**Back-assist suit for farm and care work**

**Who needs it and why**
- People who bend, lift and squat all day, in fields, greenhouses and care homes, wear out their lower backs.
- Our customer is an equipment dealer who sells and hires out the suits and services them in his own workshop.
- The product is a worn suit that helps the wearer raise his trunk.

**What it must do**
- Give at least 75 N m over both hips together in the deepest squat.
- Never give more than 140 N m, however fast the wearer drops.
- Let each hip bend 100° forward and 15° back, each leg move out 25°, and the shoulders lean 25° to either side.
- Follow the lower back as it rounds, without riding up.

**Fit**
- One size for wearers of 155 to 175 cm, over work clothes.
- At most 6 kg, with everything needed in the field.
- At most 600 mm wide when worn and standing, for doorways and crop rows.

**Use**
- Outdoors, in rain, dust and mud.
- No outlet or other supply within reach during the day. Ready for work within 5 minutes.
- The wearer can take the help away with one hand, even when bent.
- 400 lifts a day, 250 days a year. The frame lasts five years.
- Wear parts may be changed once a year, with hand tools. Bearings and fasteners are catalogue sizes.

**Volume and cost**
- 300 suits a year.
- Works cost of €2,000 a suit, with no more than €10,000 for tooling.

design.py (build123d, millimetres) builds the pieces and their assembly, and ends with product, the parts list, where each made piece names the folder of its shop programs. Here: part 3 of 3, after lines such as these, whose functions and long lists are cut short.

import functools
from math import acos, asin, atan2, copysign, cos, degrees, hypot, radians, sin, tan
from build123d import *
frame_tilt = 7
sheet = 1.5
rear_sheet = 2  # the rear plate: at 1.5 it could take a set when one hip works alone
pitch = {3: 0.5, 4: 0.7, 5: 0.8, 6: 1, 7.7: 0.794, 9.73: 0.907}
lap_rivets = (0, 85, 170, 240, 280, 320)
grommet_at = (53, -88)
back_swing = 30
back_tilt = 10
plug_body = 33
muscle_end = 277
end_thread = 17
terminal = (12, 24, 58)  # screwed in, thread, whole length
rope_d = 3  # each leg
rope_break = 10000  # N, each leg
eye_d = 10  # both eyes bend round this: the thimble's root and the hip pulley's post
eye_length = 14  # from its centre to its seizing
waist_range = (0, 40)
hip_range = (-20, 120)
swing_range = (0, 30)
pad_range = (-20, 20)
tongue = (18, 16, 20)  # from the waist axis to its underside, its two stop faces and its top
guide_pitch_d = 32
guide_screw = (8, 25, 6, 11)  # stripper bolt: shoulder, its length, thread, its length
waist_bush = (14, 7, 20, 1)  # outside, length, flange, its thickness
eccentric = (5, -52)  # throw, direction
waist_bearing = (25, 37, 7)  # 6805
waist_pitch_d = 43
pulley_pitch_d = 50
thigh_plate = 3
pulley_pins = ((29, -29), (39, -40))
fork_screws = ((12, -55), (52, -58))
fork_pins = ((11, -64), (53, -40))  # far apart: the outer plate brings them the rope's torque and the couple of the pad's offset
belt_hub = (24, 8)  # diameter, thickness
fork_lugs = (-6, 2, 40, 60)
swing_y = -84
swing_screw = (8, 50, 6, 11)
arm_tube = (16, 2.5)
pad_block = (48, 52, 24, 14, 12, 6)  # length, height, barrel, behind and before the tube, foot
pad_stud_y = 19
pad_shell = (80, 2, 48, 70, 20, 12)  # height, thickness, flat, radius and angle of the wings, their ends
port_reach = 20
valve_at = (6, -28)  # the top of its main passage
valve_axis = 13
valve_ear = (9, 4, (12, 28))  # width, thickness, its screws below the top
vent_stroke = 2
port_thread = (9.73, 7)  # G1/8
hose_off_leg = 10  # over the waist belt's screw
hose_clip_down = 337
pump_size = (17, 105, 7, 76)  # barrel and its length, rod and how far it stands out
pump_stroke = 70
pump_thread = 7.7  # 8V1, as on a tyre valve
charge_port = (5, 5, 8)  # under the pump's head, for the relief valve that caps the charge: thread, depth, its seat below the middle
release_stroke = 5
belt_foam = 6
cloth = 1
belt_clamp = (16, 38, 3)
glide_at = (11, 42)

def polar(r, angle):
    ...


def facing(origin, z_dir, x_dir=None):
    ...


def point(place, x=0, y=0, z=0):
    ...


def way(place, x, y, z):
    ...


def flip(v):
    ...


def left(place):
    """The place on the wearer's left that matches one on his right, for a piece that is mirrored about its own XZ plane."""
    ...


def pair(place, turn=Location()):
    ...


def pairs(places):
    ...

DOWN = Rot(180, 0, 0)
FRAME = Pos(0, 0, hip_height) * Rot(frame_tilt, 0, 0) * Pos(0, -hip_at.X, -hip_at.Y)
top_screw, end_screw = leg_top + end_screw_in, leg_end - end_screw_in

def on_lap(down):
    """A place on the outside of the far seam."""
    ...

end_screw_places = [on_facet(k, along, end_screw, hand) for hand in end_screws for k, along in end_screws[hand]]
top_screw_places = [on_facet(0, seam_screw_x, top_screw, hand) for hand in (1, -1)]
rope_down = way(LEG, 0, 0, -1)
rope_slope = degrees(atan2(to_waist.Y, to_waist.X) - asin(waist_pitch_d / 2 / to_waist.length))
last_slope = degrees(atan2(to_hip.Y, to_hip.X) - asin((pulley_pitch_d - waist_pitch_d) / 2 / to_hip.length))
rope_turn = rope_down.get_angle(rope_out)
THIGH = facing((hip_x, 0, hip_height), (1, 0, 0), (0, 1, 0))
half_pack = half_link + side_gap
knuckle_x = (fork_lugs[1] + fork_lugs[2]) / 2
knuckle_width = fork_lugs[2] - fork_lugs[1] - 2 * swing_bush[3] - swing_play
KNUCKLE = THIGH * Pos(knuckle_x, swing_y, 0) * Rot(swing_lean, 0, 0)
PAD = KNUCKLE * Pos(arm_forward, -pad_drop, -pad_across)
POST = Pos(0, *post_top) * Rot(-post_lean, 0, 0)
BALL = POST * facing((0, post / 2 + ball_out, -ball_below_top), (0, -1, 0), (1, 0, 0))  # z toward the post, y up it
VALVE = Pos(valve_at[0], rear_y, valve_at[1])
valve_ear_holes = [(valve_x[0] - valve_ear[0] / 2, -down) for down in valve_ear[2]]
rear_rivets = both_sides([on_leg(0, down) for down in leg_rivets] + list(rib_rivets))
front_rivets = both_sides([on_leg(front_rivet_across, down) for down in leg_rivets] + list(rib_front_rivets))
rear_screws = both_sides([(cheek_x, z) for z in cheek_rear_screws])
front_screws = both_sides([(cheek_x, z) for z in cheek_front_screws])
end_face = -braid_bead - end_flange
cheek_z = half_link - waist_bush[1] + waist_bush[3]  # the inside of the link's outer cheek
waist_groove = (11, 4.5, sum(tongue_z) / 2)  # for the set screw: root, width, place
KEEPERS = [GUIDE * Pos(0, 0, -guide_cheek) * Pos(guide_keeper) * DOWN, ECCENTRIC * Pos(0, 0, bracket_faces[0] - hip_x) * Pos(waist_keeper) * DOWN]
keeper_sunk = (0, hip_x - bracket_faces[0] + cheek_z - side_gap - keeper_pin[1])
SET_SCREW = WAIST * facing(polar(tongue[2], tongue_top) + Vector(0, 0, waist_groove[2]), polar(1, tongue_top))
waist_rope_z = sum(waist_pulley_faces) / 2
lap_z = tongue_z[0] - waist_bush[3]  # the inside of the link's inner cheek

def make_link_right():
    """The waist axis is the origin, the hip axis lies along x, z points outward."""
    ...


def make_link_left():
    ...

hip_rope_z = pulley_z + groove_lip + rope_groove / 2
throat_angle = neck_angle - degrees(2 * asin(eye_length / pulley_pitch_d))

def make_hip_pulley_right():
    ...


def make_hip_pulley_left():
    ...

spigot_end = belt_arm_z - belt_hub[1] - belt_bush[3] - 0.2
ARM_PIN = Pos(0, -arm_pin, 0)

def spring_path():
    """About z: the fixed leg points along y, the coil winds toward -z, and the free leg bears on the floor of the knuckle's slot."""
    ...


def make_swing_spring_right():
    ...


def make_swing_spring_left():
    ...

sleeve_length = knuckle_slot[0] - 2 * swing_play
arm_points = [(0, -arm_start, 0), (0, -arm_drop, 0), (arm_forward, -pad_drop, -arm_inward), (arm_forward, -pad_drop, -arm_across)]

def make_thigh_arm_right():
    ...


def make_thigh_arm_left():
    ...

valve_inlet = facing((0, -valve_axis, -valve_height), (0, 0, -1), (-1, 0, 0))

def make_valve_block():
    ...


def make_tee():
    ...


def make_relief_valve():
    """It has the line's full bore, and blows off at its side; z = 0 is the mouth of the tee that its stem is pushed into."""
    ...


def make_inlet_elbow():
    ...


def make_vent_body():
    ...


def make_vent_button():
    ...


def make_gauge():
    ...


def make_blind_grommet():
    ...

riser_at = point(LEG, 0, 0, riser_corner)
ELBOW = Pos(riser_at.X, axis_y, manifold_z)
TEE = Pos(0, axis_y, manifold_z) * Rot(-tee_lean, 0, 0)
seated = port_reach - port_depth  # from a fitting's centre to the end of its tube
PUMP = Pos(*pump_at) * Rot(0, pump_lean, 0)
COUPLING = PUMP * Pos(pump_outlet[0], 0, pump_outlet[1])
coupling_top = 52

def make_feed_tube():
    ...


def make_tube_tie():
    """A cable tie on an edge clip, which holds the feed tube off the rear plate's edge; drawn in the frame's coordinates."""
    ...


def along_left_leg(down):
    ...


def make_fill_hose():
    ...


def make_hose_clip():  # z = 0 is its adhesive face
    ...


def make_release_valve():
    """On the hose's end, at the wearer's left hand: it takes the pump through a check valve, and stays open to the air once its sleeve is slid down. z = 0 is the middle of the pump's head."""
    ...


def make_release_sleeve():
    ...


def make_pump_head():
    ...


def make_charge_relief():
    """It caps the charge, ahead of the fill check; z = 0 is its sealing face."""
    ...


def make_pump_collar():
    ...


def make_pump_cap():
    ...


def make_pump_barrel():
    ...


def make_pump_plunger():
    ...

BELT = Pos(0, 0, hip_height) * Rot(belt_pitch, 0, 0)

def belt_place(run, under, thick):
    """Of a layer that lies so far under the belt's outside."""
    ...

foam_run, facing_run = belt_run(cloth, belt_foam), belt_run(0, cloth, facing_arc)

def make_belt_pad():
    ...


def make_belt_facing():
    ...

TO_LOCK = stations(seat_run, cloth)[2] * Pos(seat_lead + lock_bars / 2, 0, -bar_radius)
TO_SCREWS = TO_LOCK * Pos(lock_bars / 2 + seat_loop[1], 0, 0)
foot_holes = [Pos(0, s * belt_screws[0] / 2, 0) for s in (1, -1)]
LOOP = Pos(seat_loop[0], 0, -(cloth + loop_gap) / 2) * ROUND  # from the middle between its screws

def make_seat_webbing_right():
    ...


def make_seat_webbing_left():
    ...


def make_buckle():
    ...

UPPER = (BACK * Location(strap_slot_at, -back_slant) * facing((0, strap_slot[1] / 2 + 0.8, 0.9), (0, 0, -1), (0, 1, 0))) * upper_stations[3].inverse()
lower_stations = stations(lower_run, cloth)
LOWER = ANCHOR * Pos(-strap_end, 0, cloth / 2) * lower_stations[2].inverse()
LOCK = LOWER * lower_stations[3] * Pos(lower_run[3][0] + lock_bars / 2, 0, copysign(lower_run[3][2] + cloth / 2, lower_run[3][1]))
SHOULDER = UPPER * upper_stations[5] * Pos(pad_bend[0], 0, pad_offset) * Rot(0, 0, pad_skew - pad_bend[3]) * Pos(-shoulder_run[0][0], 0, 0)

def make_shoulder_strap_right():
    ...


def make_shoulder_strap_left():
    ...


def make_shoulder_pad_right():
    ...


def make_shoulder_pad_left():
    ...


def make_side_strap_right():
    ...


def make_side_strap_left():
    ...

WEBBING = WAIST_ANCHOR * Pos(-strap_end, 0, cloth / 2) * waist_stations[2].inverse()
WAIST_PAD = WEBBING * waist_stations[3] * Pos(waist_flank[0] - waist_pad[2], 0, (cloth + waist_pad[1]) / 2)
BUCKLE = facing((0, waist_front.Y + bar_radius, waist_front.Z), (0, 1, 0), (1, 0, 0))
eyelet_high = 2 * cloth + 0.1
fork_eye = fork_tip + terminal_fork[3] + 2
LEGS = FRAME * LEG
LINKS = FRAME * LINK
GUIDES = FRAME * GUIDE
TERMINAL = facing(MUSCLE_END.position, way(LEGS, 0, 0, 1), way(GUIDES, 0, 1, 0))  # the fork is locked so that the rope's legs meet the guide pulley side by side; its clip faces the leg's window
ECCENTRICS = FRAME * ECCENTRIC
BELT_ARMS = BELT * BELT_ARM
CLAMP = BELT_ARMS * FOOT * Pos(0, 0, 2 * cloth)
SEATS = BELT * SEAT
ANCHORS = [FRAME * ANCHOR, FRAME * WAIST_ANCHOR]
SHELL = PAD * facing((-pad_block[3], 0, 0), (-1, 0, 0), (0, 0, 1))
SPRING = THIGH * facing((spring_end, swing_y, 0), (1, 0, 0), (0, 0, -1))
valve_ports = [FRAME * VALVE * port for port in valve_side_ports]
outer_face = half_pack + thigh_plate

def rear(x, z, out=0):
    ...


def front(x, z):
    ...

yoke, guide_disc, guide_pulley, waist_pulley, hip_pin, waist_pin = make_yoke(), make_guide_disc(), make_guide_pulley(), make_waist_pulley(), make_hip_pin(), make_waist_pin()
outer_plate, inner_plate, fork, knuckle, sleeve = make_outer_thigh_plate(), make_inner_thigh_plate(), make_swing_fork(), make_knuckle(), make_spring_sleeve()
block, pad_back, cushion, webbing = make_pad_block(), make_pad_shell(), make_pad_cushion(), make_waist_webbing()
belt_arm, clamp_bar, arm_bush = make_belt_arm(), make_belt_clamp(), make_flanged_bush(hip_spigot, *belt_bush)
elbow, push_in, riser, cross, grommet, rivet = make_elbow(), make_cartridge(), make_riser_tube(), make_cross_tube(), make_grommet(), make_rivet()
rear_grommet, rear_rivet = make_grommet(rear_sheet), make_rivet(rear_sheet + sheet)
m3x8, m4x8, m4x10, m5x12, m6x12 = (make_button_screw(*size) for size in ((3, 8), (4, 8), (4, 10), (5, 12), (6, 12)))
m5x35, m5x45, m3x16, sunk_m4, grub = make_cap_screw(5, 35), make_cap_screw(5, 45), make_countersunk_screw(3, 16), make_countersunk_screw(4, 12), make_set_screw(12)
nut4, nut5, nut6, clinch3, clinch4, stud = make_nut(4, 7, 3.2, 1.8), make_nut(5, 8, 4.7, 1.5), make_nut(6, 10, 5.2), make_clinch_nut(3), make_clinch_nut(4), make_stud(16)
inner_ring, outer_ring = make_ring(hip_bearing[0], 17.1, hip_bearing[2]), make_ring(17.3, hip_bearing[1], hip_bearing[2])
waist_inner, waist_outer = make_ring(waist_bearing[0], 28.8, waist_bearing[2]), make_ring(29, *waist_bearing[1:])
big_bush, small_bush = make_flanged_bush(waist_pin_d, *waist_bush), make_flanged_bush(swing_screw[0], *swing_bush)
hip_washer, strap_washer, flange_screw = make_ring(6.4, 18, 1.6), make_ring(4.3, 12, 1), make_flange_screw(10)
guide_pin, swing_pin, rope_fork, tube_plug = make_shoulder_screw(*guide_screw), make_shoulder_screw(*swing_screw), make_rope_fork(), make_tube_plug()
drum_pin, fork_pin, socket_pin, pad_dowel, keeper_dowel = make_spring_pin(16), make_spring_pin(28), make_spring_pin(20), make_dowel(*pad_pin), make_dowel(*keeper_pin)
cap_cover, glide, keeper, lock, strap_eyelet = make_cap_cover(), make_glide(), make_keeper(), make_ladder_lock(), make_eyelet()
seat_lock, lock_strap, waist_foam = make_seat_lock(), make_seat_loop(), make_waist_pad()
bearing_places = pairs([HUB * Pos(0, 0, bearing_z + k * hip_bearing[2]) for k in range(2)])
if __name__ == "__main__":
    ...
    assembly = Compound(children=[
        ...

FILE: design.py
        *[place * keeper_dowel for place in pairs([FRAME * p * Pos(0, 0, -sunk) * DOWN for p, sunk in zip(KEEPERS, keeper_sunk)])],  # Keeper pin
        *[place * waist_inner for place in pair(ECCENTRICS * Pos(0, 0, -waist_bearing[2] / 2))],  # Waist bearing inner
        *[place * waist_outer for place in pair(ECCENTRICS * Pos(0, 0, -waist_bearing[2] / 2))],  # Waist bearing outer
        *[place * waist_pulley for place in pair(ECCENTRICS)],  # Waist pulley
        *[place * waist_pin for place in pair(LINKS)],  # Waist pin
        *[place * grub for place in pair(FRAME * SET_SCREW * Pos(0, 0, waist_groove[0] / 2 + 12 - tongue[2]))],  # Waist set screw
        LINKS * make_link_right(),  # Link right-1
        left(LINKS) * make_link_left(),  # Link left-1
        *[place * big_bush for place in pairs([LINKS * Pos(0, 0, cheek_z) * DOWN, LINKS * Pos(0, 0, lap_z)])],  # Waist bush
        *[place * outer_ring for place in bearing_places],  # Hip bearing outer
        *[place * inner_ring for place in bearing_places],  # Hip bearing inner
        *[place * hip_pin for place in pair(THIGH)],  # Hip pin
        THIGH * make_hip_pulley_right(),  # Hip pulley right-1
        left(THIGH) * make_hip_pulley_left(),  # Hip pulley left-1
        *[place * outer_plate for place in pair(THIGH * Pos(0, 0, half_pack + thigh_plate / 2), DOWN)],  # Outer thigh plate
        *[place * inner_plate for place in pair(THIGH * Pos(0, 0, -half_pack - thigh_plate / 2), DOWN)],  # Inner thigh plate
        *[place * drum_pin for place in pairs([THIGH * Pos(x, y, outer_face) * DOWN for x, y in pulley_pins])],  # Pulley pin
        *[place * fork_pin for place in pairs([THIGH * Pos(x, y, -14) for x, y in fork_pins])],  # Fork pin
        *[place * m5x12 for place in pairs([THIGH * Pos(x, y, s * outer_face) * Rot(90 - 90 * s, 0, 0) for s in (1, -1) for x, y in fork_screws])],  # Fork screw
        *[place * flange_screw for place in pair(THIGH * Pos(0, 0, outer_face))],  # Outer hip screw
        *[place * m6x12 for place in pair(THIGH * Pos(0, 0, spigot_end - 1.6) * DOWN)],  # Hip screw
        *[place * hip_washer for place in pair(THIGH * Pos(0, 0, spigot_end) * DOWN)],  # Hip washer
        *[place * fork for place in pair(THIGH, DOWN)],  # Swing fork
        *[place * swing_pin for place in pair(THIGH * facing((fork_lugs[0], swing_y, 0), (-1, 0, 0)))],  # Swing pin
        *[place * knuckle for place in pair(KNUCKLE, Rot(0, 0, 180))],  # Knuckle
        *[place * small_bush for place in pairs([KNUCKLE * facing((s * knuckle_width / 2, 0, 0), (s, 0, 0)) for s in (1, -1)])],  # Swing bush
        *[place * sleeve for place in pair(THIGH * facing((knuckle_x + sleeve_length / 2, swing_y, 0), (-1, 0, 0)))],  # Spring sleeve
        SPRING * make_swing_spring_right(),  # Swing spring right-1
        left(SPRING) * make_swing_spring_left(),  # Swing spring left-1
        KNUCKLE * make_thigh_arm_right(),  # Thigh arm right-1
        left(KNUCKLE) * make_thigh_arm_left(),  # Thigh arm left-1
        *[place * socket_pin for place in pair(KNUCKLE * ARM_PIN * Pos(0, 0, -10))],  # Arm pin
        *[place * pad_dowel for place in pair(PAD * facing((0.5 - arm_tube[0] / 2, 0, 0), (1, 0, 0)))],  # Pad pin
        *[place * tube_plug for place in pair(KNUCKLE * Pos(*arm_points[-1]) * DOWN)],  # Tube plug
        *[place * block for place in pair(PAD)],  # Pad block
        *[place * pad_back for place in pair(SHELL)],  # Pad shell
        *[place * cushion for place in pair(SHELL * Pos(0, 0, pad_shell[1]))],  # Pad cushion
        *[place * stud for place in pairs([SHELL * Pos(0, s * pad_stud_y, pad_shell[1]) * DOWN for s in (1, -1)])],  # Pad stud
        *[place * nut4 for place in pairs([SHELL * Pos(0, s * pad_stud_y, -pad_block[5]) * DOWN for s in (1, -1)])],  # Pad nut
        FRAME * VALVE * make_valve_block(),  # Valve block-1
        *[rear(valve_at[0] + x, valve_at[1] + z, -rear_sheet) * DOWN * clinch3 for x, z in valve_ear_holes],  # Valve nut
        *[rear(valve_at[0] + x, valve_at[1] + z, valve_ear[1]) * m3x8 for x, z in valve_ear_holes],  # Valve screw
        FRAME * VALVE * Pos(0, -valve_axis, 0) * push_in,  # Cartridge-3
        FRAME * VALVE * valve_inlet * make_inlet_elbow(),  # Inlet elbow-1
        valve_ports[0] * make_vent_body(),  # Vent valve-1
        valve_ports[0] * make_vent_button(),  # Vent button-1
        valve_ports[1] * make_gauge(),  # Gauge-1
        *[place * riser for place in pair(FRAME * Pos(*riser_at))],  # Riser tube
        *[place * elbow for place in pair(FRAME * ELBOW)],  # Elbow
        *[place * cross for place in pair(FRAME * TEE * facing((seated, 0, 0), (1, 0, 0)))],  # Cross tube
        FRAME * TEE * make_tee(),  # Tee-1
        FRAME * TEE * Pos(0, 0, -port_reach) * make_relief_valve(),  # Relief valve-1
        FRAME * make_feed_tube(),  # Feed tube-1
        FRAME * make_tube_tie(),  # Tube tie-1
        rear(-grommet_at[0], grommet_at[1]) * rear_grommet,  # Rear grommet-1
        front(-grommet_at[0], grommet_at[1]) * grommet,  # Grommet-1
        rear(*grommet_at) * make_blind_grommet(),  # Blind grommet-1
        FRAME * make_fill_hose(),  # Fill hose-1
        FRAME * facing(along_left_leg(hose_clip_down) - Vector(0, hose_off_leg, 0), (0, 1, 0), flip(rope_down)) * make_hose_clip(),  # Hose clip-1
        FRAME * COUPLING * make_release_valve(),  # Release valve-1
        FRAME * COUPLING * make_release_sleeve(),  # Release sleeve-1
        FRAME * COUPLING * make_pump_head(),  # Pump head-1
        FRAME * COUPLING * Pos(0, 0, -charge_port[2]) * make_charge_relief(),  # Charge relief-1
        FRAME * COUPLING * Location(Plane.YZ) * make_pump_collar(),  # Pump collar-1
        FRAME * PUMP * make_pump_barrel(),  # Pump barrel-1
        FRAME * PUMP * Pos(0, 0, -pump_size[1]) * make_pump_cap(),  # Pump cap-1
        FRAME * PUMP * make_pump_plunger(),  # Pump plunger-1
        *[place * belt_arm for place in pair(BELT_ARMS)],  # Belt arm
        *[place * arm_bush for place in pair(BELT_ARMS * Pos(0, 0, belt_hub[1]))],  # Belt bush
        BELT * belt_place(foam_run, cloth, belt_foam) * make_belt_pad(),  # Belt pad-1
        BELT * belt_place(facing_run, 0, cloth) * make_belt_facing(),  # Belt facing-1
        SEATS * make_seat_webbing_right(),  # Seat webbing right-1
        left(SEATS) * make_seat_webbing_left(),  # Seat webbing left-1
        *[place * seat_lock for place in pair(SEATS * TO_LOCK)],  # Seat lock
        *[place * LOOP * lock_strap for place in pair(SEATS * TO_SCREWS, DOWN)],  # Seat loop
        *[place * clamp_bar for place in pair(CLAMP)],  # Belt clamp
        *[place * sunk_m4 for place in pairs([CLAMP * Pos(0, 0, belt_clamp[2]) * p for p in foot_holes])],  # Belt screw
        *[place * webbing for place in pair(FRAME * WEBBING)],  # Waist webbing
        *[place * waist_foam for place in pair(FRAME * WAIST_PAD)],  # Waist pad
        FRAME * BUCKLE * make_buckle(),  # Buckle-1
        FRAME * UPPER * make_shoulder_strap_right(),  # Shoulder strap right-1
        left(FRAME * UPPER) * make_shoulder_strap_left(),  # Shoulder strap left-1
        FRAME * SHOULDER * make_shoulder_pad_right(),  # Shoulder pad right-1
        left(FRAME * SHOULDER) * make_shoulder_pad_left(),  # Shoulder pad left-1
        FRAME * LOWER * make_side_strap_right(),  # Side strap right-1
        left(FRAME * LOWER) * make_side_strap_left(),  # Side strap left-1
        *[place * glide for place in pair(FRAME * UPPER * Pos(glide_at[0], 0, cloth / 2 + 0.05))],  # Glide
        *[place * keeper for place in pair(FRAME * LOWER * lower_stations[3] * Pos(glide_at[1], 0, 0))],  # Keeper
        *[place * lock for place in pair(FRAME * LOCK)],  # Ladder lock
        *[place * Pos(0, 0, -sheet) * DOWN * clinch4 for place in pairs(ANCHORS)],  # Strap nut
        *[place * strap_eyelet for place in pairs(ANCHORS)],  # Eyelet
        *[place * Pos(0, 0, eyelet_high) * strap_washer for place in pairs(ANCHORS)],  # Strap washer
        *[place * Pos(0, 0, eyelet_high + 1) * m4x8 for place in pairs(ANCHORS)],  # Strap screw
    ])

    SIDES = (("right", 1, lambda place: place), ("left", 2, left))
    BRIGHT, MATT, WHITE, BLACK = "polished aluminium", "#e6e6e8 anodised aluminium", "#f6f6f6 paint", "black fabric"

    def made(name, material, finish, **more):
        return {name: {"folder": name.lower().replace(" ", "_"), "material": material, "finish": finish, **more}}

    def handed(name, material, finish, **more):
        return {**made(f"{name} right", material, finish, **more), **made(f"{name} left", material, finish, **more)}

    def bought(name, what, **more):
        return {name: {"bought": what, "finish": "stainless steel", **more}}

    def male(d, start, end):
        return [{"male": True, "d": d, "pitch": pitch[d], "from": [0, 0, start], "to": [0, 0, end]}]

    def female(d, start, end):
        return [{**male(d, start, end)[0], "male": False}]

    def copies(name, *numbers):
        return [f"{name}-{n}" for n in numbers]

    def each(name, n, count):
        """The copies on one side of a piece that has so many on each."""
        return copies(name, *range((n - 1) * count + 1, n * count + 1))

    SHEET, BAR, STEEL, PIN, ACETAL = "aluminium 5052-H32", "aluminium 6061-T6", "stainless steel 303", "stainless steel 420", "acetal (POM)"
    port = male(port_thread[0], 0, 1 - port_thread[1])
    white = dict(finish="white plastic", material="PBT-GF30")
    black = dict(finish="black plastic", material=ACETAL)
    hose = dict(finish="black rubber", material="TPU", flexible=True)
    bearing = "sealed angular contact ball bearing 7001A, 12 x 28 x 8"
    vent, pump = "push-button vent valve 2/2 G1/8 with face seal, normally shut, 1 MPa", "mini hand pump 0.8 MPa"
    release = "hand slide valve for 6 mm tube, with a detent, exhaust to the air and an 8V1 fill check, 1 MPa"
    strop = f"endless HMPE strop, heat-set Dyneema SK78, two legs of {rope_d} mm side by side, least break load {rope_break / 1000:g} kN a leg, {2 * rope_break / 1000:g} kN together"
    blind_rivet = dict(what="blind rivet ISO 15983 3.2 x 8, A2, 1900 N in shear", material="stainless steel 304", set=True)
    spring_pin = dict(material="stainless spring steel 301")
    pieces = {
        **made("Rear plate", SHEET, BRIGHT), **made("Front plate", SHEET, BRIGHT), **made("Crotch rib", SHEET, BRIGHT),
        **handed("Rear shell", SHEET, BRIGHT), **handed("Front shell", SHEET, BRIGHT), **made("Leg cap", BAR, BRIGHT), **made("Cap cover", SHEET, BRIGHT),
        **made("Post cheek", BAR, "aluminium"), **made("Post", "aluminium 6063-T6", MATT), **made("Pivot ball", STEEL, "stainless steel"),
        **made("Ball cap", BAR, MATT), **made("Ball seat", ACETAL, "white plastic"), **made("Back plate", SHEET, BRIGHT), **made("Back pad", "fabric", BLACK),
        **made("Top plug", BAR, "aluminium"), **made("End plug", BAR, "aluminium", threads=female(6, end_face, end_face + end_thread)), **made("Yoke", BAR, "aluminium"), **made("Guide disc", ACETAL, "grey plastic"),
        "Top ring": {"folder": "crimp_ring", "material": "aluminium 6061-T4", "finish": "#26242a anodised aluminium", "set": True},
        "End ring": {"folder": "crimp_ring", "material": "aluminium 6061-T4", "finish": "#9cc8f0 anodised aluminium", "set": True},
        **handed("Bracket", BAR, WHITE), **handed("Link", BAR, WHITE), **handed("Hip pulley", BAR, "aluminium"), **made("Guide pulley", BAR, "aluminium"), **made("Waist pulley", BAR, "aluminium"),
        **made("Thimble", BAR, "aluminium"), **made("Waist pin", PIN, "stainless steel"), **made("Hip pin", PIN, "stainless steel"),
        **made("Outer thigh plate", BAR, BRIGHT), **made("Inner thigh plate", BAR, BRIGHT), **made("Swing fork", BAR, WHITE), **made("Knuckle", BAR, "aluminium"),
        **made("Spring sleeve", ACETAL, "white plastic"), **handed("Swing spring", "stainless spring steel 301", "stainless steel"),
        **handed("Thigh arm", BAR, BRIGHT), **made("Pad block", ACETAL, "black plastic"), **made("Pad shell", SHEET, "aluminium"), **made("Pad cushion", "fabric", BLACK),
        **made("Valve block", ACETAL, "white plastic"), **made("Belt arm", BAR, "aluminium"), **made("Belt clamp", BAR, "aluminium"),
        **made("Belt pad", "foam", "black foam"), **made("Belt facing", "fabric", BLACK), **handed("Seat webbing", "fabric", BLACK), **made("Seat loop", "fabric", BLACK),
        **made("Waist webbing", "fabric", BLACK), **made("Waist pad", "foam", "black foam"),
        **handed("Shoulder strap", "fabric", BLACK), **handed("Shoulder pad", "fabric", BLACK), **handed("Side strap", "fabric", BLACK),
        **bought("Bladder", "butyl rubber tube, 20 bore x 1.5 wall, cut to length", finish="black rubber", material="rubber"),
        **bought("Braid", "braided polyester sleeve 22 to 50 mm, lay 49 degrees at 44 mm, cut to length", finish="#26242a fabric", material="fabric"),
        **bought("Rear rivet", **blind_rivet), **bought("Rivet", **blind_rivet), **bought("Lap rivet", **blind_rivet), **bought("Belt screw", "ISO10642 M4x12"),
        **bought("Cheek screw", "ISO7380 M4x8"), **bought("Cap screw", "ISO7380 M4x8"), **bought("Cover screw", "ISO7380 M3x8"),
        **bought("Bracket screw", "ISO7380 M4x8"), **bought("Lap screw", "ISO7380 M4x10"), **bought("Strap screw", "ISO7380 M4x8"),
        **bought("Outer hip screw", "flanged button head screw ISO 7380-2 M6 x 10", material="stainless steel 304", threads=male(6, 0, -10)),
        **bought("Fork screw", "ISO7380 M5x12"), **bought("Hip screw", "ISO7380 M6x12"), **bought("Valve screw", "ISO7380 M3x8"),
        **bought("Post bolt", "ISO4762 M5x45"), **bought("Post nut", "ISO7040 M5"), **bought("Ball screw", "ISO4762 M4x16"),
        **bought("Socket screw", "ISO10642 M3x16"), **bought("Yoke screw", "ISO4762 M5x35", finish="blackened steel"), **bought("Stud nut", "ISO4032 M6"),
        **bought("Waist set screw", "ISO4026 M4x12"), **bought("Pad stud", "STUD M4x16"), **bought("Pad nut", "ISO10511 M4"),
        **bought("Valve nut", "CLINCH M3"), **bought("Strap nut", "CLINCH M4"),
        **bought("Pulley pin", "spring pin ISO 8752 5 x 16", **spring_pin), **bought("Fork pin", "spring pin ISO 8752 5 x 28", **spring_pin),
        **bought("Arm pin", "spring pin ISO 8752 5 x 20", **spring_pin), **bought("Pad pin", "ISO2338 4x22"), **bought("Keeper pin", "ISO2338 3x22"),
        **bought("Waist bearing inner", "BEARING 6805"), **bought("Waist bearing outer", "BEARING 6805"), **bought("Guide washer", "NYLON M8", finish="white plastic"),
        **bought("Eyelet", "brass eyelet with washer, 4.5 mm bore", finish="nickel", material="brass C260", set=True),
        **bought("Hip bearing outer", bearing, material="bearing steel 100Cr6", grams=14), **bought("Hip bearing inner", bearing, material="bearing steel 100Cr6", grams=7),
        **bought("Hip washer", "large washer ISO 7093 M6", finish="stainless steel", material="stainless steel 304"),
        **bought("Strap washer", "large washer ISO 7093 M4", finish="stainless steel", material="stainless steel 304"),
        **bought("Guide pin", "shoulder screw (stripper bolt) 8 x 25, M6 x 11, grade 10.9", finish="blackened steel", material="alloy steel 42CrMo4", threads=male(6, -guide_screw[1], -guide_screw[1] - guide_screw[3])),
        **bought("Swing pin", "shoulder screw (stripper bolt) 8 x 50, M6 x 11, grade 10.9, nickel-plated", finish="nickel", material="alloy steel 42CrMo4", threads=male(6, -swing_screw[1], -swing_screw[1] - swing_screw[3])),
        **bought("Guide bush", "PTFE-lined bronze bush 8 x 10 x 6", finish="bronze", material="phosphor bronze"),
        **bought("Waist bush", "PTFE-lined flanged bronze bush 12 x 14 x 7", finish="bronze", material="phosphor bronze"),
        **bought("Belt bush", "PTFE-lined flanged bronze bush 10 x 12 x 9", finish="bronze", material="phosphor bronze"),
        **bought("Swing bush", "PTFE-lined flanged bronze bush 8 x 10 x 9.5", finish="bronze", material="phosphor bronze"),
        **bought("Slot nut", "slot nut M4 for 20 x 20 section", finish="zinc steel", material="mild steel S235", threads=female(4, 1, -3)),
        **bought("Post cap", "end cap for 20 x 20 section", finish="grey plastic", material="PA6"), **bought("Tube plug", "ribbed plug for 16 x 2.5 tube", finish="black plastic", material="LDPE"),
        **bought("Rope fork", "rigging fork M6 for a 5 mm pin, jaw 5 x 16, 12 kN", finish="stainless steel", material="stainless steel 316", threads=male(6, terminal[0], terminal[0] - terminal[1])),
        **bought("Clevis pin", "clevis pin 5 x 15 with head and clip groove", material="stainless steel 316"), **bought("Clevis clip", "DIN6799 3.2"),
        **bought("Cartridge", "barbed push-in cartridge for 6 mm tube, NBR seals", finish="brass", material="brass C360"),
        **bought("Elbow", "push-in elbow union 6 mm", **white), **bought("Tee", "push-in tee union 6 mm", **white),
        **bought("Relief valve", "plug-in relief valve in line, 6 mm, full bore, set to 0.8 MPa", **white), **bought("Inlet elbow", "push-in elbow G1/8 with face seal, 6 mm", threads=port, **white),
        **bought("Vent valve", vent, threads=port, **white), **bought("Vent button", vent, **white), **bought("Gauge", "pressure gauge 15 mm, 0 to 1 MPa, G1/8 with face seal", threads=port, **white),
        **bought("Riser tube", "polyurethane air tube 6 x 4", **hose), **bought("Cross tube", "polyurethane air tube 6 x 4", **hose),
        **bought("Feed tube", "polyurethane air tube 6 x 4", **hose), **bought("Fill hose", "polyurethane air tube 6 x 4", **hose),
        **bought("Rear grommet", "rubber grommet 12 x 6 for a 2 mm plate", finish="#2a3442 rubber", material="rubber EPDM"),
        **bought("Grommet", "rubber grommet 12 x 6", finish="#2a3442 rubber", material="rubber EPDM"), **bought("Blind grommet", "blind rubber grommet 12", finish="#2a3442 rubber", material="rubber EPDM"),
        **bought("Hose clip", "adhesive clip for 6 mm tube", finish="black plastic", material="PA6"), **bought("Tube tie", "cable tie with edge clip", finish="black plastic", material="PA6"),
        **bought("Release valve", release, finish="dark grey paint", material=BAR, threads=male(pump_thread, 8, 2)), **bought("Release sleeve", release, finish="#2f9be0 paint", material=BAR),
        **bought("Pump head", pump, finish="#c8282c paint", material=BAR,
                 threads=female(pump_thread, 8, 1) + female(charge_port[0], -charge_port[2], charge_port[1] - charge_port[2])),
        **bought("Charge relief", "small relief valve M5 with face seal, set to 0.28 MPa", finish="brass", material="brass C360", threads=male(charge_port[0], 0, charge_port[1] - 0.5)),
        **bought("Pump barrel", pump, finish="#1673b4 paint", material=BAR, grams=60), **bought("Pump plunger", pump, finish="aluminium", material=BAR, grams=15),
        **bought("Pump collar", pump, finish="aluminium", material=BAR), **bought("Pump cap", pump, finish="aluminium", material=BAR),
        **bought("Buckle", "side-release clip buckle for 38 mm webbing", **black), **bought("Glide", "tri-glide clip for 25 mm webbing", **black),
        **bought("Keeper", "keeper clip for 25 mm webbing", **black), **bought("Ladder lock", "ladder lock for 25 mm webbing, holds 400 N", **black),
        **bought("Seat lock", "aluminium ladder lock clip for 38 mm webbing, holds 1200 N", finish="black anodised aluminium", material="aluminium 7075-T6"),
    }

    def xyz(v):
        return [round(c, 3) for c in v]

    def at(place, x=0, y=0, z=0):
        return xyz(point(place, x, y, z))

    def toward(place, x, y, z):
        return [round(c, 6) for c in way(place, x, y, z)]

    def put(names, place=None, direction=(0, 0, 1), travel=30, **more):
        """A step of assembly; the pieces come from that direction of that place."""
        step = {"put": [names] if isinstance(names, str) else names, **more}
        return step if place is None else {**step, "from": toward(place, *direction), "travel": travel}

    def group(name, *steps):
        return {"group": name, "steps": list(steps)}

    X, Y, Z, BACK_X, BACK_Y, BACK_Z = (1, 0, 0), (0, 1, 0), (0, 0, 1), (-1, 0, 0), (0, -1, 0), (0, 0, -1)
    draw = radians(pulley_pitch_d / 2)  # rope wound on for each degree of the hip
    waist_draw = radians(waist_pitch_d / 2 + eccentric[0] * sin(radians(last_slope + waist_range[1] / 2 - eccentric[1])))  # and of the waist, at the middle of its range
    rear_count, front_count = len(rear_rivets), len(front_rivets)
    bodies = {"frame": [], "back plate": ["Ball cap-1", "Ball seat-1", "Back plate-1", "Back pad-1", *copies("Socket screw", 1, 2, 3, 4)],
              "vent button": ["Vent button-1"], "release sleeve": ["Release sleeve-1"], "plunger": ["Pump plunger-1"]}
    joints = [{"name": "back", "type": "ball", "on": "frame", "moves": "back plate", "at": at(FRAME * BALL), "axis": toward(FRAME * BALL, *Z),
               "range": {"tilt": [-back_tilt, back_tilt], "lean": [-back_tilt, back_tilt], "turn": [-back_swing, back_swing]}, "holds_by": "load"},
              {"name": "vent", "type": "slide", "on": "frame", "moves": "vent button", "at": at(valve_ports[0]), "axis": toward(valve_ports[0], *BACK_Z), "range": [0, vent_stroke]},
              {"name": "release", "type": "slide", "on": "frame", "moves": "release sleeve", "at": at(FRAME * COUPLING), "axis": toward(FRAME * COUPLING, *BACK_Z), "range": [0, release_stroke],
               "holds_by": ["Release sleeve-1", "Release valve-1"]},
              {"name": "pump", "type": "slide", "on": "frame", "moves": "plunger", "at": at(FRAME * PUMP), "axis": toward(FRAME * PUMP, *Z), "range": [-pump_stroke, 0], "holds_by": "hand"}]
    joins = [["Post cap-1", "Post-1", "press"], ["Back pad-1", "Back plate-1", "glue"], *([nut, "Rear plate-1", "press"] for nut in copies("Valve nut", 1, 2)),
             ["Cartridge-3", "Valve block-1", "press"], ["Feed tube-1", "Cartridge-3", "press"], ["Feed tube-1", "Relief valve-1", "press"], ["Relief valve-1", "Tee-1", "press"],
             ["Tube tie-1", "Rear plate-1", "clamp"], ["Feed tube-1", "Tube tie-1", "clamp"],
             ["Fill hose-1", "Inlet elbow-1", "press"], ["Fill hose-1", "Release valve-1", "press"], ["Fill hose-1", "Hose clip-1", "clamp"], ["Hose clip-1", "Front shell left-1", "glue"],
             ["Rear grommet-1", "Rear plate-1", "snap"], ["Grommet-1", "Front plate-1", "snap"], ["Blind grommet-1", "Rear plate-1", "snap"], ["Belt facing-1", "Belt pad-1", "glue"]]
    stops, couples, springs, cables, drives, carries, sub_assemblies, last_steps = [], [], [], [], [], [], [], []
    slings, flows = [[belt, "right belt arm", "left belt arm"] for belt in ("Belt facing-1", "Seat webbing left-1")], []
    loads = [{"in": "Valve block-1", "bar": 9}, {"on": "Top plug-1", "newtons": 2500, "way": toward(LEGS, *BACK_Z)}]  # the left side alike

    for side, n, hand in SIDES:
        def one(name):
            return f"{name} {side}-1" if f"{name} {side}" in pieces else f"{name}-{n}"

        def ones(*names):
            return [one(name) for name in names]

        link, thigh, arm, pad, guide, idler, muscle, belt = (f"{side} {name}" for name in ("link", "thigh", "arm", "pad", "guide pulley", "waist pulley", "muscle", "belt arm"))
        legs, links, hips, knuckles, pads, guides = map(hand, (LEGS, LINKS, THIGH, KNUCKLE, PAD, GUIDES))
        out, sided, under = (1, Vector, BACK_Y) if n == 1 else (-1, flip, Y)
        waist_bushes, swing_bushes, inners, outers = (each(name, n, 2) for name in ("Waist bush", "Swing bush", "Hip bearing inner", "Hip bearing outer"))
        drum_pins, plate_pins, washers, studs = (each(name, n, 2) for name in ("Pulley pin", "Fork pin", "Guide washer", "Pad stud"))
        fork_bolts, keepers = each("Fork screw", n, 4), each("Keeper pin", n, 2)
        bodies[link] = [one("Link"), *waist_bushes, *outers]
        bodies[thigh] = [*ones("Hip pin", "Hip pulley", "Outer thigh plate", "Inner thigh plate", "Outer hip screw", "Hip screw", "Hip washer", "Swing fork", "Swing pin", "Spring sleeve", "Swing spring"),
                         *inners, *fork_bolts, *drum_pins, *plate_pins]
        bodies[arm] = [*ones("Knuckle", "Thigh arm", "Arm pin", "Pad pin", "Tube plug"), *swing_bushes]
        bodies[pad] = [*ones("Pad block", "Pad shell", "Pad cushion"), *studs, *each("Pad nut", n, 2)]
        bodies[guide] = ones("Guide pulley", "Guide bush")
        bodies[idler] = ones("Waist pulley", "Waist bearing outer")
        bodies[muscle] = ones("End plug", "End ring", "Guide disc", "Rope fork", "Thimble", "Clevis pin", "Clevis clip", "Stud nut")
        bodies[belt] = ones("Belt arm", "Belt bush", "Belt clamp", "Seat loop", "Seat lock", "Seat webbing") + each("Belt screw", n, 2) + (["Belt pad-1", "Belt facing-1"] if n == 1 else [])

        def hinge(name, on, moves, place, axis, **more):
            return {"name": f"{side} {name}", "type": "hinge", "on": on, "moves": moves, "at": at(place), "axis": [out * c for c in toward(place, *axis)], **more}

        joints += [hinge("waist", "frame", link, links, Z, range=list(waist_range), holds_by="load"),
                   hinge("hip", link, thigh, hips, Z, range=list(hip_range), holds_by="load"),
                   hinge("swing", thigh, arm, knuckles, BACK_X, range=list(swing_range)),
                   hinge("pad tilt", arm, pad, pads, Z, range=list(pad_range), holds_by="load"),
                   hinge("guide", "frame", guide, guides, Z),
                   hinge("idler", "frame", idler, hand(ECCENTRICS), Z),
                   hinge("belt", thigh, belt, hips, Z, range=[-a for a in reversed(hip_range)], holds_by="load"),  # the belt stays with the pelvis as the thigh turns
                   {"name": f"{side} stretch", "type": "slide", "on": "frame", "moves": muscle, "at": at(legs, 0, 0, -muscle_end / 2), "axis": toward(legs, *BACK_Z),
                    "range": [draw * a + waist_draw * b for a, b in zip(hip_range, waist_range)], "flexes": one("Bladder")}]  # the bladder grows longer and thinner rather than bends
        stops += [{"joint": f"{side} {name}", "at": end, "between": ones(*between)} for name, ends, between in (
            ("waist", waist_range, ("Link", "Bracket")), ("hip", hip_range, ("Hip pulley", "Link")),
            ("swing", swing_range, ("Knuckle", "Swing fork")), ("pad tilt", pad_range, ("Pad block", "Pad pin"))) for end in ends]
        # The hip draws 52 mm of rope and the waist 17 more; the braid closes at 95. Only the hip is coupled
        couples += [{"follows": f"{side} stretch", "drive": f"{side} hip", "ratio": draw, "cable": True}]
        # The sealed muscle is a spring without a controller: 195 N standing at 0.25 MPa, 2000 N (50 N m at the hip) at 70 mm and 0.63 MPa, 2500 N at the relief's 0.8 MPa; the wearer sets the speed
        drives += [{"joint": f"{side} stretch", "by": ones("Bladder", "End plug"), "rated": 2000, "peak": 2500, "speed": 16}]
        flows += [{"of": "air", "bar": 8, "in": at(FRAME * COUPLING, 0, 0, coupling_top / 2), "out": at(legs, 0, 0, -2 * plug_body), "bore": 3}]
        springs += [{"copy": one("Swing spring"), "from": [thigh, xyz(sided(point(SPRING, *(spring_path() @ 0))))],
                     "to": [arm, xyz(sided(point(SPRING, *(spring_path() @ 1))))]}]
        slings += [[one("Shoulder strap"), "back plate", "frame"], [one("Braid"), "frame", muscle]]  # the braid changes its lay rather than folds
        carries += [{"on": [one("Pad cushion")], "newtons": 225, "way": toward(pads, *X)}]

        def on_rope(body, place, radius, angle, z):
            p, along = polar(radius, angle) + Vector(0, 0, z), polar(1, angle + 90)
            return [body, *(xyz(sided(v)) for v in (point(place, *p), way(place, *along)))]

        # The strop's two legs, from its eye round the thimble to its eye round the hip pulley's post
        cables += [{"d": rope_d, "finish": "#c8cacc fabric", "name": f"{side} strop, {leg} leg", "bought": strop, "break_newtons": rope_break, "through": [
            *([muscle, xyz(sided(point(TERMINAL, 0, -s * apart / 2, fork_eye - down))), toward(legs, *BACK_Z)] for apart, down in ((eye_d + rope_d, 0), (rope_d, eye_length))),
            *(on_rope("frame", GUIDES, guide_pitch_d / 2, rope_turn * k / 2 - 90, s * rope_d / 2) for k in range(3)),
            on_rope("frame", ECCENTRICS, waist_pitch_d / 2, rope_slope - 90, waist_rope_z + s * rope_d / 2),
            *(on_rope(body, THIGH, pulley_pitch_d / 2, angle, hip_rope_z + s * rope_d / 2) for body, angle in ((link, last_slope + frame_tilt - 90), (thigh, throat_angle)))]}
            for leg, s in (("outer", 1), ("inner", -1))]

        joins += [[*ones(a, b), how] for a, b, how in (
            ("Cartridge", "Top plug", "press"), ("Top ring", "Braid", "crimp"), ("End ring", "Braid", "crimp"), ("Braid", "Top plug", "crimp"), ("Braid", "End plug", "crimp"),
            ("Braid", "Bladder", "crimp"), ("Bladder", "Top plug", "crimp"), ("Bladder", "End plug", "crimp"),
            ("Guide bush", "Guide pulley", "press"), ("Belt bush", "Belt arm", "press"), ("Waist bearing outer", "Waist pulley", "press"), ("Waist bearing inner", "Bracket", "glue"),
            ("Thigh arm", "Knuckle", "glue"), ("Arm pin", "Knuckle", "press"), ("Pad pin", "Thigh arm", "press"), ("Tube plug", "Thigh arm", "press"),
            ("Pad cushion", "Pad shell", "glue"), ("Riser tube", "Cartridge", "press"), ("Riser tube", "Elbow", "press"), ("Cross tube", "Elbow", "press"),
            ("Shoulder pad", "Shoulder strap", "sew"), ("Waist pad", "Waist webbing", "glue"), ("Glide", "Shoulder strap", "clamp"), ("Keeper", "Side strap", "clamp"),
            ("Shoulder strap", "Ladder lock", "sew"),
            ("Side strap", "Ladder lock", "tie"), ("Seat webbing", "Seat lock", "clamp"))]  # reeved, and held by the ladder lock's bite
        joins += [[one("Cross tube"), "Tee-1", "press"], [one("Seat webbing"), "Belt facing-1", "sew"],
                  [one("Waist webbing"), "Buckle-1", "clamp"],  # reeved round the buckle's bar
                  *([c, strap, "crimp"] for c, strap in zip(each("Eyelet", n, 2), ones("Side strap", "Waist webbing"))),
                  *([c, one(name), "press"] for name, pressed in (("Link", waist_bushes + outers), ("Knuckle", swing_bushes), ("Pad shell", studs), ("Hip pulley", drum_pins), ("Swing fork", plate_pins),
                                                                  ("Outer thigh plate", drum_pins + plate_pins), ("Inner thigh plate", plate_pins), ("Bracket", keepers),
                                                                  ("Front shell", each("Strap nut", n, 2))) for c in pressed)]

        def from_inside(bush, way):
            """A waist bush is brought in between the link's cheeks, and drawn into its seat."""
            sunk = Vector(toward(links, *way)) * waist_bush[1]
            return put(bush, path=[xyz(sunk), xyz(Vector(toward(links, *BACK_X)) * 40)])

        sub_assemblies += [
            group(f"{side} muscle head", put(one("Top plug")), put(one("Cartridge"), legs, Z, 20), put(one("Yoke"), legs, BACK_Z, 40)),
            # The thimble goes into the fork with the strop's eye on it.
            group(f"{side} rope end", put(one("Rope fork")), put(one("Thimble"), legs, BACK_Z, 20), put(one("Clevis pin"), hand(TERMINAL), X, 20), put(one("Clevis clip"), legs, BACK_Z, 15),
                  put(one("Stud nut"), legs, Z, 25), put(one("Guide disc"), legs, Z, 20)),
            group(f"{side} leg top", put(one("Leg cap")), put(one("Cap cover"), legs, Z, 10), put(each("Cover screw", n, 2), legs, Z, 12)),
            # The rings are slid along the slack braid before the plugs go in, and swaged last.
            group(f"{side} air muscle", put(one("Bladder")), put(f"@{side} muscle head", legs, Z, 35), put(one("End plug"), legs, BACK_Z, 30), put(one("Braid"), in_place="threaded"),
                  put(one("Top ring"), along=one("Braid")), put(one("End ring"), along=one("Braid")), put(f"@{side} rope end", legs, BACK_Z, 20),
                  put(f"@{side} leg top", legs, Z, 20), put(each("Yoke screw", n, 2), legs, BACK_Z, 40)),
            group(f"{side} guide wheel", put(one("Guide pulley")), put(one("Guide bush"), guides, Z, 12), put(washers[0], guides, Z, 5), put(washers[1], guides, BACK_Z, 5)),
            group(f"{side} waist wheel", put(one("Waist pulley")), put(ones("Waist bearing outer", "Waist bearing inner"), links, Z, 12)),
            group(f"{side} hip joint", put(one("Link")), from_inside(waist_bushes[0], BACK_Z), from_inside(waist_bushes[1], Z),
                  *(put([a, b], links, Z, 25) for a, b in zip(outers, inners)), put(one("Hip pin"), links, BACK_Z, 30)),
            group(f"{side} belt swivel", put(one("Belt arm")), put(one("Belt bush"), hips, BACK_Z, 12)),
            group(f"{side} leg end", put(one("Bracket")), put(f"@{side} waist wheel", links, Z, 20), put(f"@{side} guide wheel", guides, under, 60), put(one("Guide pin"), guides, BACK_Z, 40),
                  put(f"@{side} hip joint", links, X, 55), put(one("Waist pin"), links, Z, 40), put(one("Waist set screw"), hand(FRAME * SET_SCREW), Z, 20)),
            group(f"{side} pad back", put(one("Pad shell")), put(studs, pads, BACK_X, 20), put(one("Pad cushion"), pads, BACK_X, 20)),
            group(f"{side} thigh arm", put(one("Knuckle")), put(swing_bushes[0], knuckles, X, 10), put(swing_bushes[1], knuckles, BACK_X, 10), put(one("Thigh arm"), knuckles, under, 35),
                  put(one("Arm pin"), knuckles, Z, 25), put(one("Pad block"), pads, BACK_Z, 60), put(one("Pad pin"), pads, X, 30), put(one("Tube plug"), pads, BACK_Z, 15),
                  put(f"@{side} pad back", pads, BACK_X, 20), put(each("Pad nut", n, 2), pads, X, 15)),
            group(f"{side} swing coil", put(one("Spring sleeve")), put(one("Swing spring"), hips, X, 20)),
            group(f"{side} thigh frame", put(one("Swing fork")), put(f"@{side} swing coil", hips, under, 30), put(f"@{side} thigh arm", knuckles, under, 30), put(one("Swing pin"), hips, BACK_X, 70),
                  put(one("Outer thigh plate"), hips, Z, 10), put(fork_bolts[:2], hips, Z, 15))]
        last_steps += [
            put(f"@{side} air muscle", legs, Z, 360), *(put(c, hand(LEGS * p), Z, 12) for c, p in zip(each("Cap screw", n, 2), top_screw_places)),
            put(f"@{side} leg end", legs, BACK_Z, 20), *(put(c, hand(LEGS * p), Z, 12) for c, p in zip(each("Bracket screw", n, len(end_screw_places)), end_screw_places)),
            put(one("Lap screw"), hand(LEGS * on_lap(end_screw)), Z, 14),
            *(put(c, hand(FRAME * p), Z, 30) for c, p in zip(keepers, KEEPERS)),
            put(one("Hip pulley"), hips, Z, 25), put(f"@{side} thigh frame", hips, Z, 40), put(drum_pins, hips, Z, 20), put(one("Inner thigh plate"), hips, BACK_Z, 16),
            put(plate_pins, hips, Z, 35), put(one("Outer hip screw"), hips, Z, 15), put(fork_bolts[2:], hips, BACK_Z, 15),
            put(f"@{side} belt swivel", hips, BACK_Z, 12), put(one("Hip washer"), hips, BACK_Z, 10), put(one("Hip screw"), hips, BACK_Z, 15)]

    # Screws in tapped metal get medium thread-locker. Rivet holes are cleared with a 3.3 drill on the jig that lines up the legs.
    order = [
        *sub_assemblies,
        group("ball joint", put("Pivot ball-1"), put("Ball cap-1", FRAME * BALL, Z, 20), put("Ball screw-1", FRAME * BALL, BACK_Z, 25), put("Slot nut-1", FRAME * BALL, Z, 10)),
        group("mast", put("Post-1"), put("Post cheek-1", FRAME, X, 15), put("Post cheek-2", FRAME, BACK_X, 15), put(copies("Post bolt", 1, 2), FRAME, X, 55),
              put(copies("Post nut", 1, 2), FRAME, BACK_X, 15), put("@ball joint", FRAME * POST, Z, 40), put("Post cap-1", FRAME * POST, Z, 12)),
        group("valves", put("Valve block-1"), put("Cartridge-3", FRAME, Z, 20), put("Inlet elbow-1", FRAME, BACK_Z, 15), put("Gauge-1", FRAME, X, 15),
              put(["Vent valve-1", "Vent button-1"], FRAME, X, 15)),
        group("manifold", put("Tee-1"), put("Relief valve-1", FRAME * TEE, BACK_Z, 15), put("Cross tube-1", FRAME, X, 15), put("Cross tube-2", FRAME, BACK_X, 15),
              put("Elbow-1", FRAME, X, 15), put("Elbow-2", FRAME, BACK_X, 15)),
        group("hand pump", put(["Pump barrel-1", "Pump plunger-1", "Pump head-1", "Pump collar-1", "Pump cap-1"]), put(["Release valve-1", "Release sleeve-1"], FRAME * PUMP, Z, 12),
              put("Charge relief-1", FRAME * PUMP, BACK_Z, 12)),
        *(group(f"{side} leg", put(f"Front shell {side}-1"), *(put(c, hand(p), BACK_Z, 6) for c, p in zip(each("Strap nut", n, 2), ANCHORS)),
                put(f"Rear shell {side}-1", hand(LEGS), BACK_X, 30), put(each("Lap rivet", n, len(lap_rivets)), hand(LEGS * on_lap(0)), Z, 10)) for side, n, hand in SIDES),
        put("Rear plate-1"), put(copies("Valve nut", 1, 2), FRAME, Y, 6), put("@right leg", FRAME, Y, 70), put("@left leg", FRAME, Y, 70), put("Crotch rib-1", FRAME, Y, 70),
        put(copies("Rear rivet", *range(1, rear_count + 1)), FRAME, BACK_Y, 10), put(["Rear grommet-1", "Blind grommet-1"], FRAME, BACK_Y, 8),
        put("@mast", FRAME, Y, 70), put(copies("Cheek screw", *range(1, len(rear_screws) + 1)), FRAME, BACK_Y, 12),
        put("Front plate-1", FRAME, BACK_Z, 400),
        put(copies("Rivet", *range(1, front_count + 1)), FRAME, Y, 10), put("Grommet-1", FRAME, Y, 8),
        put(copies("Cheek screw", *range(len(rear_screws) + 1, len(rear_screws) + len(front_screws) + 1)), FRAME, Y, 12),
        *last_steps,
        put("Ball seat-1", FRAME * BALL, BACK_Z, 15), put("Back plate-1", FRAME * BALL, BACK_Z, 15), put(copies("Socket screw", 1, 2, 3, 4), FRAME * BALL, BACK_Z, 20), put("Back pad-1", FRAME * BALL, BACK_Z, 15),
        put("@valves", FRAME, BACK_Y, 20), put(copies("Valve screw", 1, 2), FRAME, BACK_Y, 12),
        put(copies("Riser tube", 1, 2), in_place="threaded"), put("@manifold", FRAME, Z, 20), put("Tube tie-1", FRAME, Z, 10), put("Feed tube-1", in_place="threaded"),
        *(step for side, n, hand in SIDES for k, (strap, place) in enumerate(zip((f"Side strap {side}-1", f"Waist webbing-{n}"), ANCHORS)) for step in (
            put(strap, in_place="threaded"), *(put(each(name, n, 2)[k], hand(place), Z, 14) for name in ("Eyelet", "Strap washer", "Strap screw")))),
        put("Buckle-1", along="Waist webbing-1"), *(put(f"Waist pad-{n}", hand(FRAME * WAIST_PAD), (-1, 0, 1), 20) for _, n, hand in SIDES),
        put("Hose clip-1", FRAME, Y, 15), put("Fill hose-1", in_place="threaded"), put("@hand pump", FRAME * PUMP, BACK_Z, 20),
        *(step for side, n, hand in SIDES for step in (
            put(f"Seat loop-{n}", in_place="threaded"), put(f"Seat lock-{n}", along=f"Seat loop-{n}"), put(f"Belt clamp-{n}", hand(CLAMP), Z, 12), put(each("Belt screw", n, 2), hand(CLAMP), Z, 14),
            put(f"Seat webbing {side}-1", in_place="threaded"))),
        put("Belt facing-1", in_place="threaded"), put("Belt pad-1", BELT, Y, 40),
        *(step for side, n, hand in SIDES for step in (
            put(f"Keeper-{n}", along=f"Side strap {side}-1"), put(f"Ladder lock-{n}", along=f"Side strap {side}-1"), put(f"Shoulder strap {side}-1", in_place="threaded"),
            put(f"Glide-{n}", along=f"Shoulder strap {side}-1"), put(f"Shoulder pad {side}-1", FRAME, BACK_Z, 20)))]

    def stoop(waist, hip, swing=0, tilt=0):
        """Both legs alike; the belt stays with the pelvis, and the pulleys turn with the rope."""
        rope = degrees(draw * hip + waist_draw * waist)
        return {f"{side} {name}": value for side in ("right", "left") for name, value in (("waist", waist), ("hip", hip), ("swing", swing), ("pad tilt", tilt), ("belt", -hip),
                                                                                              ("guide", 2 * rope / guide_pitch_d), ("idler", 2 * rope / waist_pitch_d))}

    product = {
        "name": "Muscle suit, stand-alone back-assist exoskeleton", "yearly": 300, "pieces": pieces, "bodies": bodies, "joins": joins, "joints": joints, "stops": stops,
        "couples": couples, "springs": springs, "slings": slings, "drives": drives,
        # No electrics. Supply: air from the hand pump, up to 0.25 MPa standing by the gauge and capped at 0.28 by the relief valve in its head, through the release valve, fill hose, valve block, relief valve and tee to both muscles.
        # The deepest squat raises it to 0.53 MPa if slow and 0.69 if quick. The relief valve, next to the muscles, opens at 0.8 MPa, 0.72 at the least, and so limits each to 2500 N, but for a moment of up to 2630 in the fastest drop.
        # The wearer's stop is the release sleeve at his left hand, a helper's the vent button. Each rope runs from its muscle round the guide pulley and the waist pulley to the hip pulley.
        "cables": cables, "order": order,
        "bends": [[f"Side strap {side}-1", other] for side, n, _ in SIDES for other in (f"Inner thigh plate-{n}", f"Swing fork-{n}", f"Knuckle-{n}", f"Belt arm-{n}", *each("Fork screw", n, 4)[2:])]
        + [["Belt pad-1", other] for other in ("Belt clamp-2", "Seat lock-2", "Seat loop-2")],  # the pad's left end follows the left arm when one hip moves alone
        "show": [{"move": {"pump": -pump_stroke}, "seconds": 0.4}, {"move": {"pump": 0}, "seconds": 0.4}, {"move": stoop(20, 75, 20, 10), "seconds": 2},
                 {"move": {"back.turn": 12}, "seconds": 0.6}, {"move": {"back.turn": 0}, "seconds": 0.6}, {"move": stoop(0, 0), "seconds": 2}],
        "carries": carries + [{"on": ["Back plate-1"], "newtons": 280, "way": toward(FRAME, *Y)}, {"on": ["Belt arm-1"], "newtons": 375, "way": toward(CLAMP, *BACK_X)}],
        "stands": False, "mounted": ["Rear plate-1"],
        "spec": {"grams": 5600, "flows": flows, "loads": loads}}
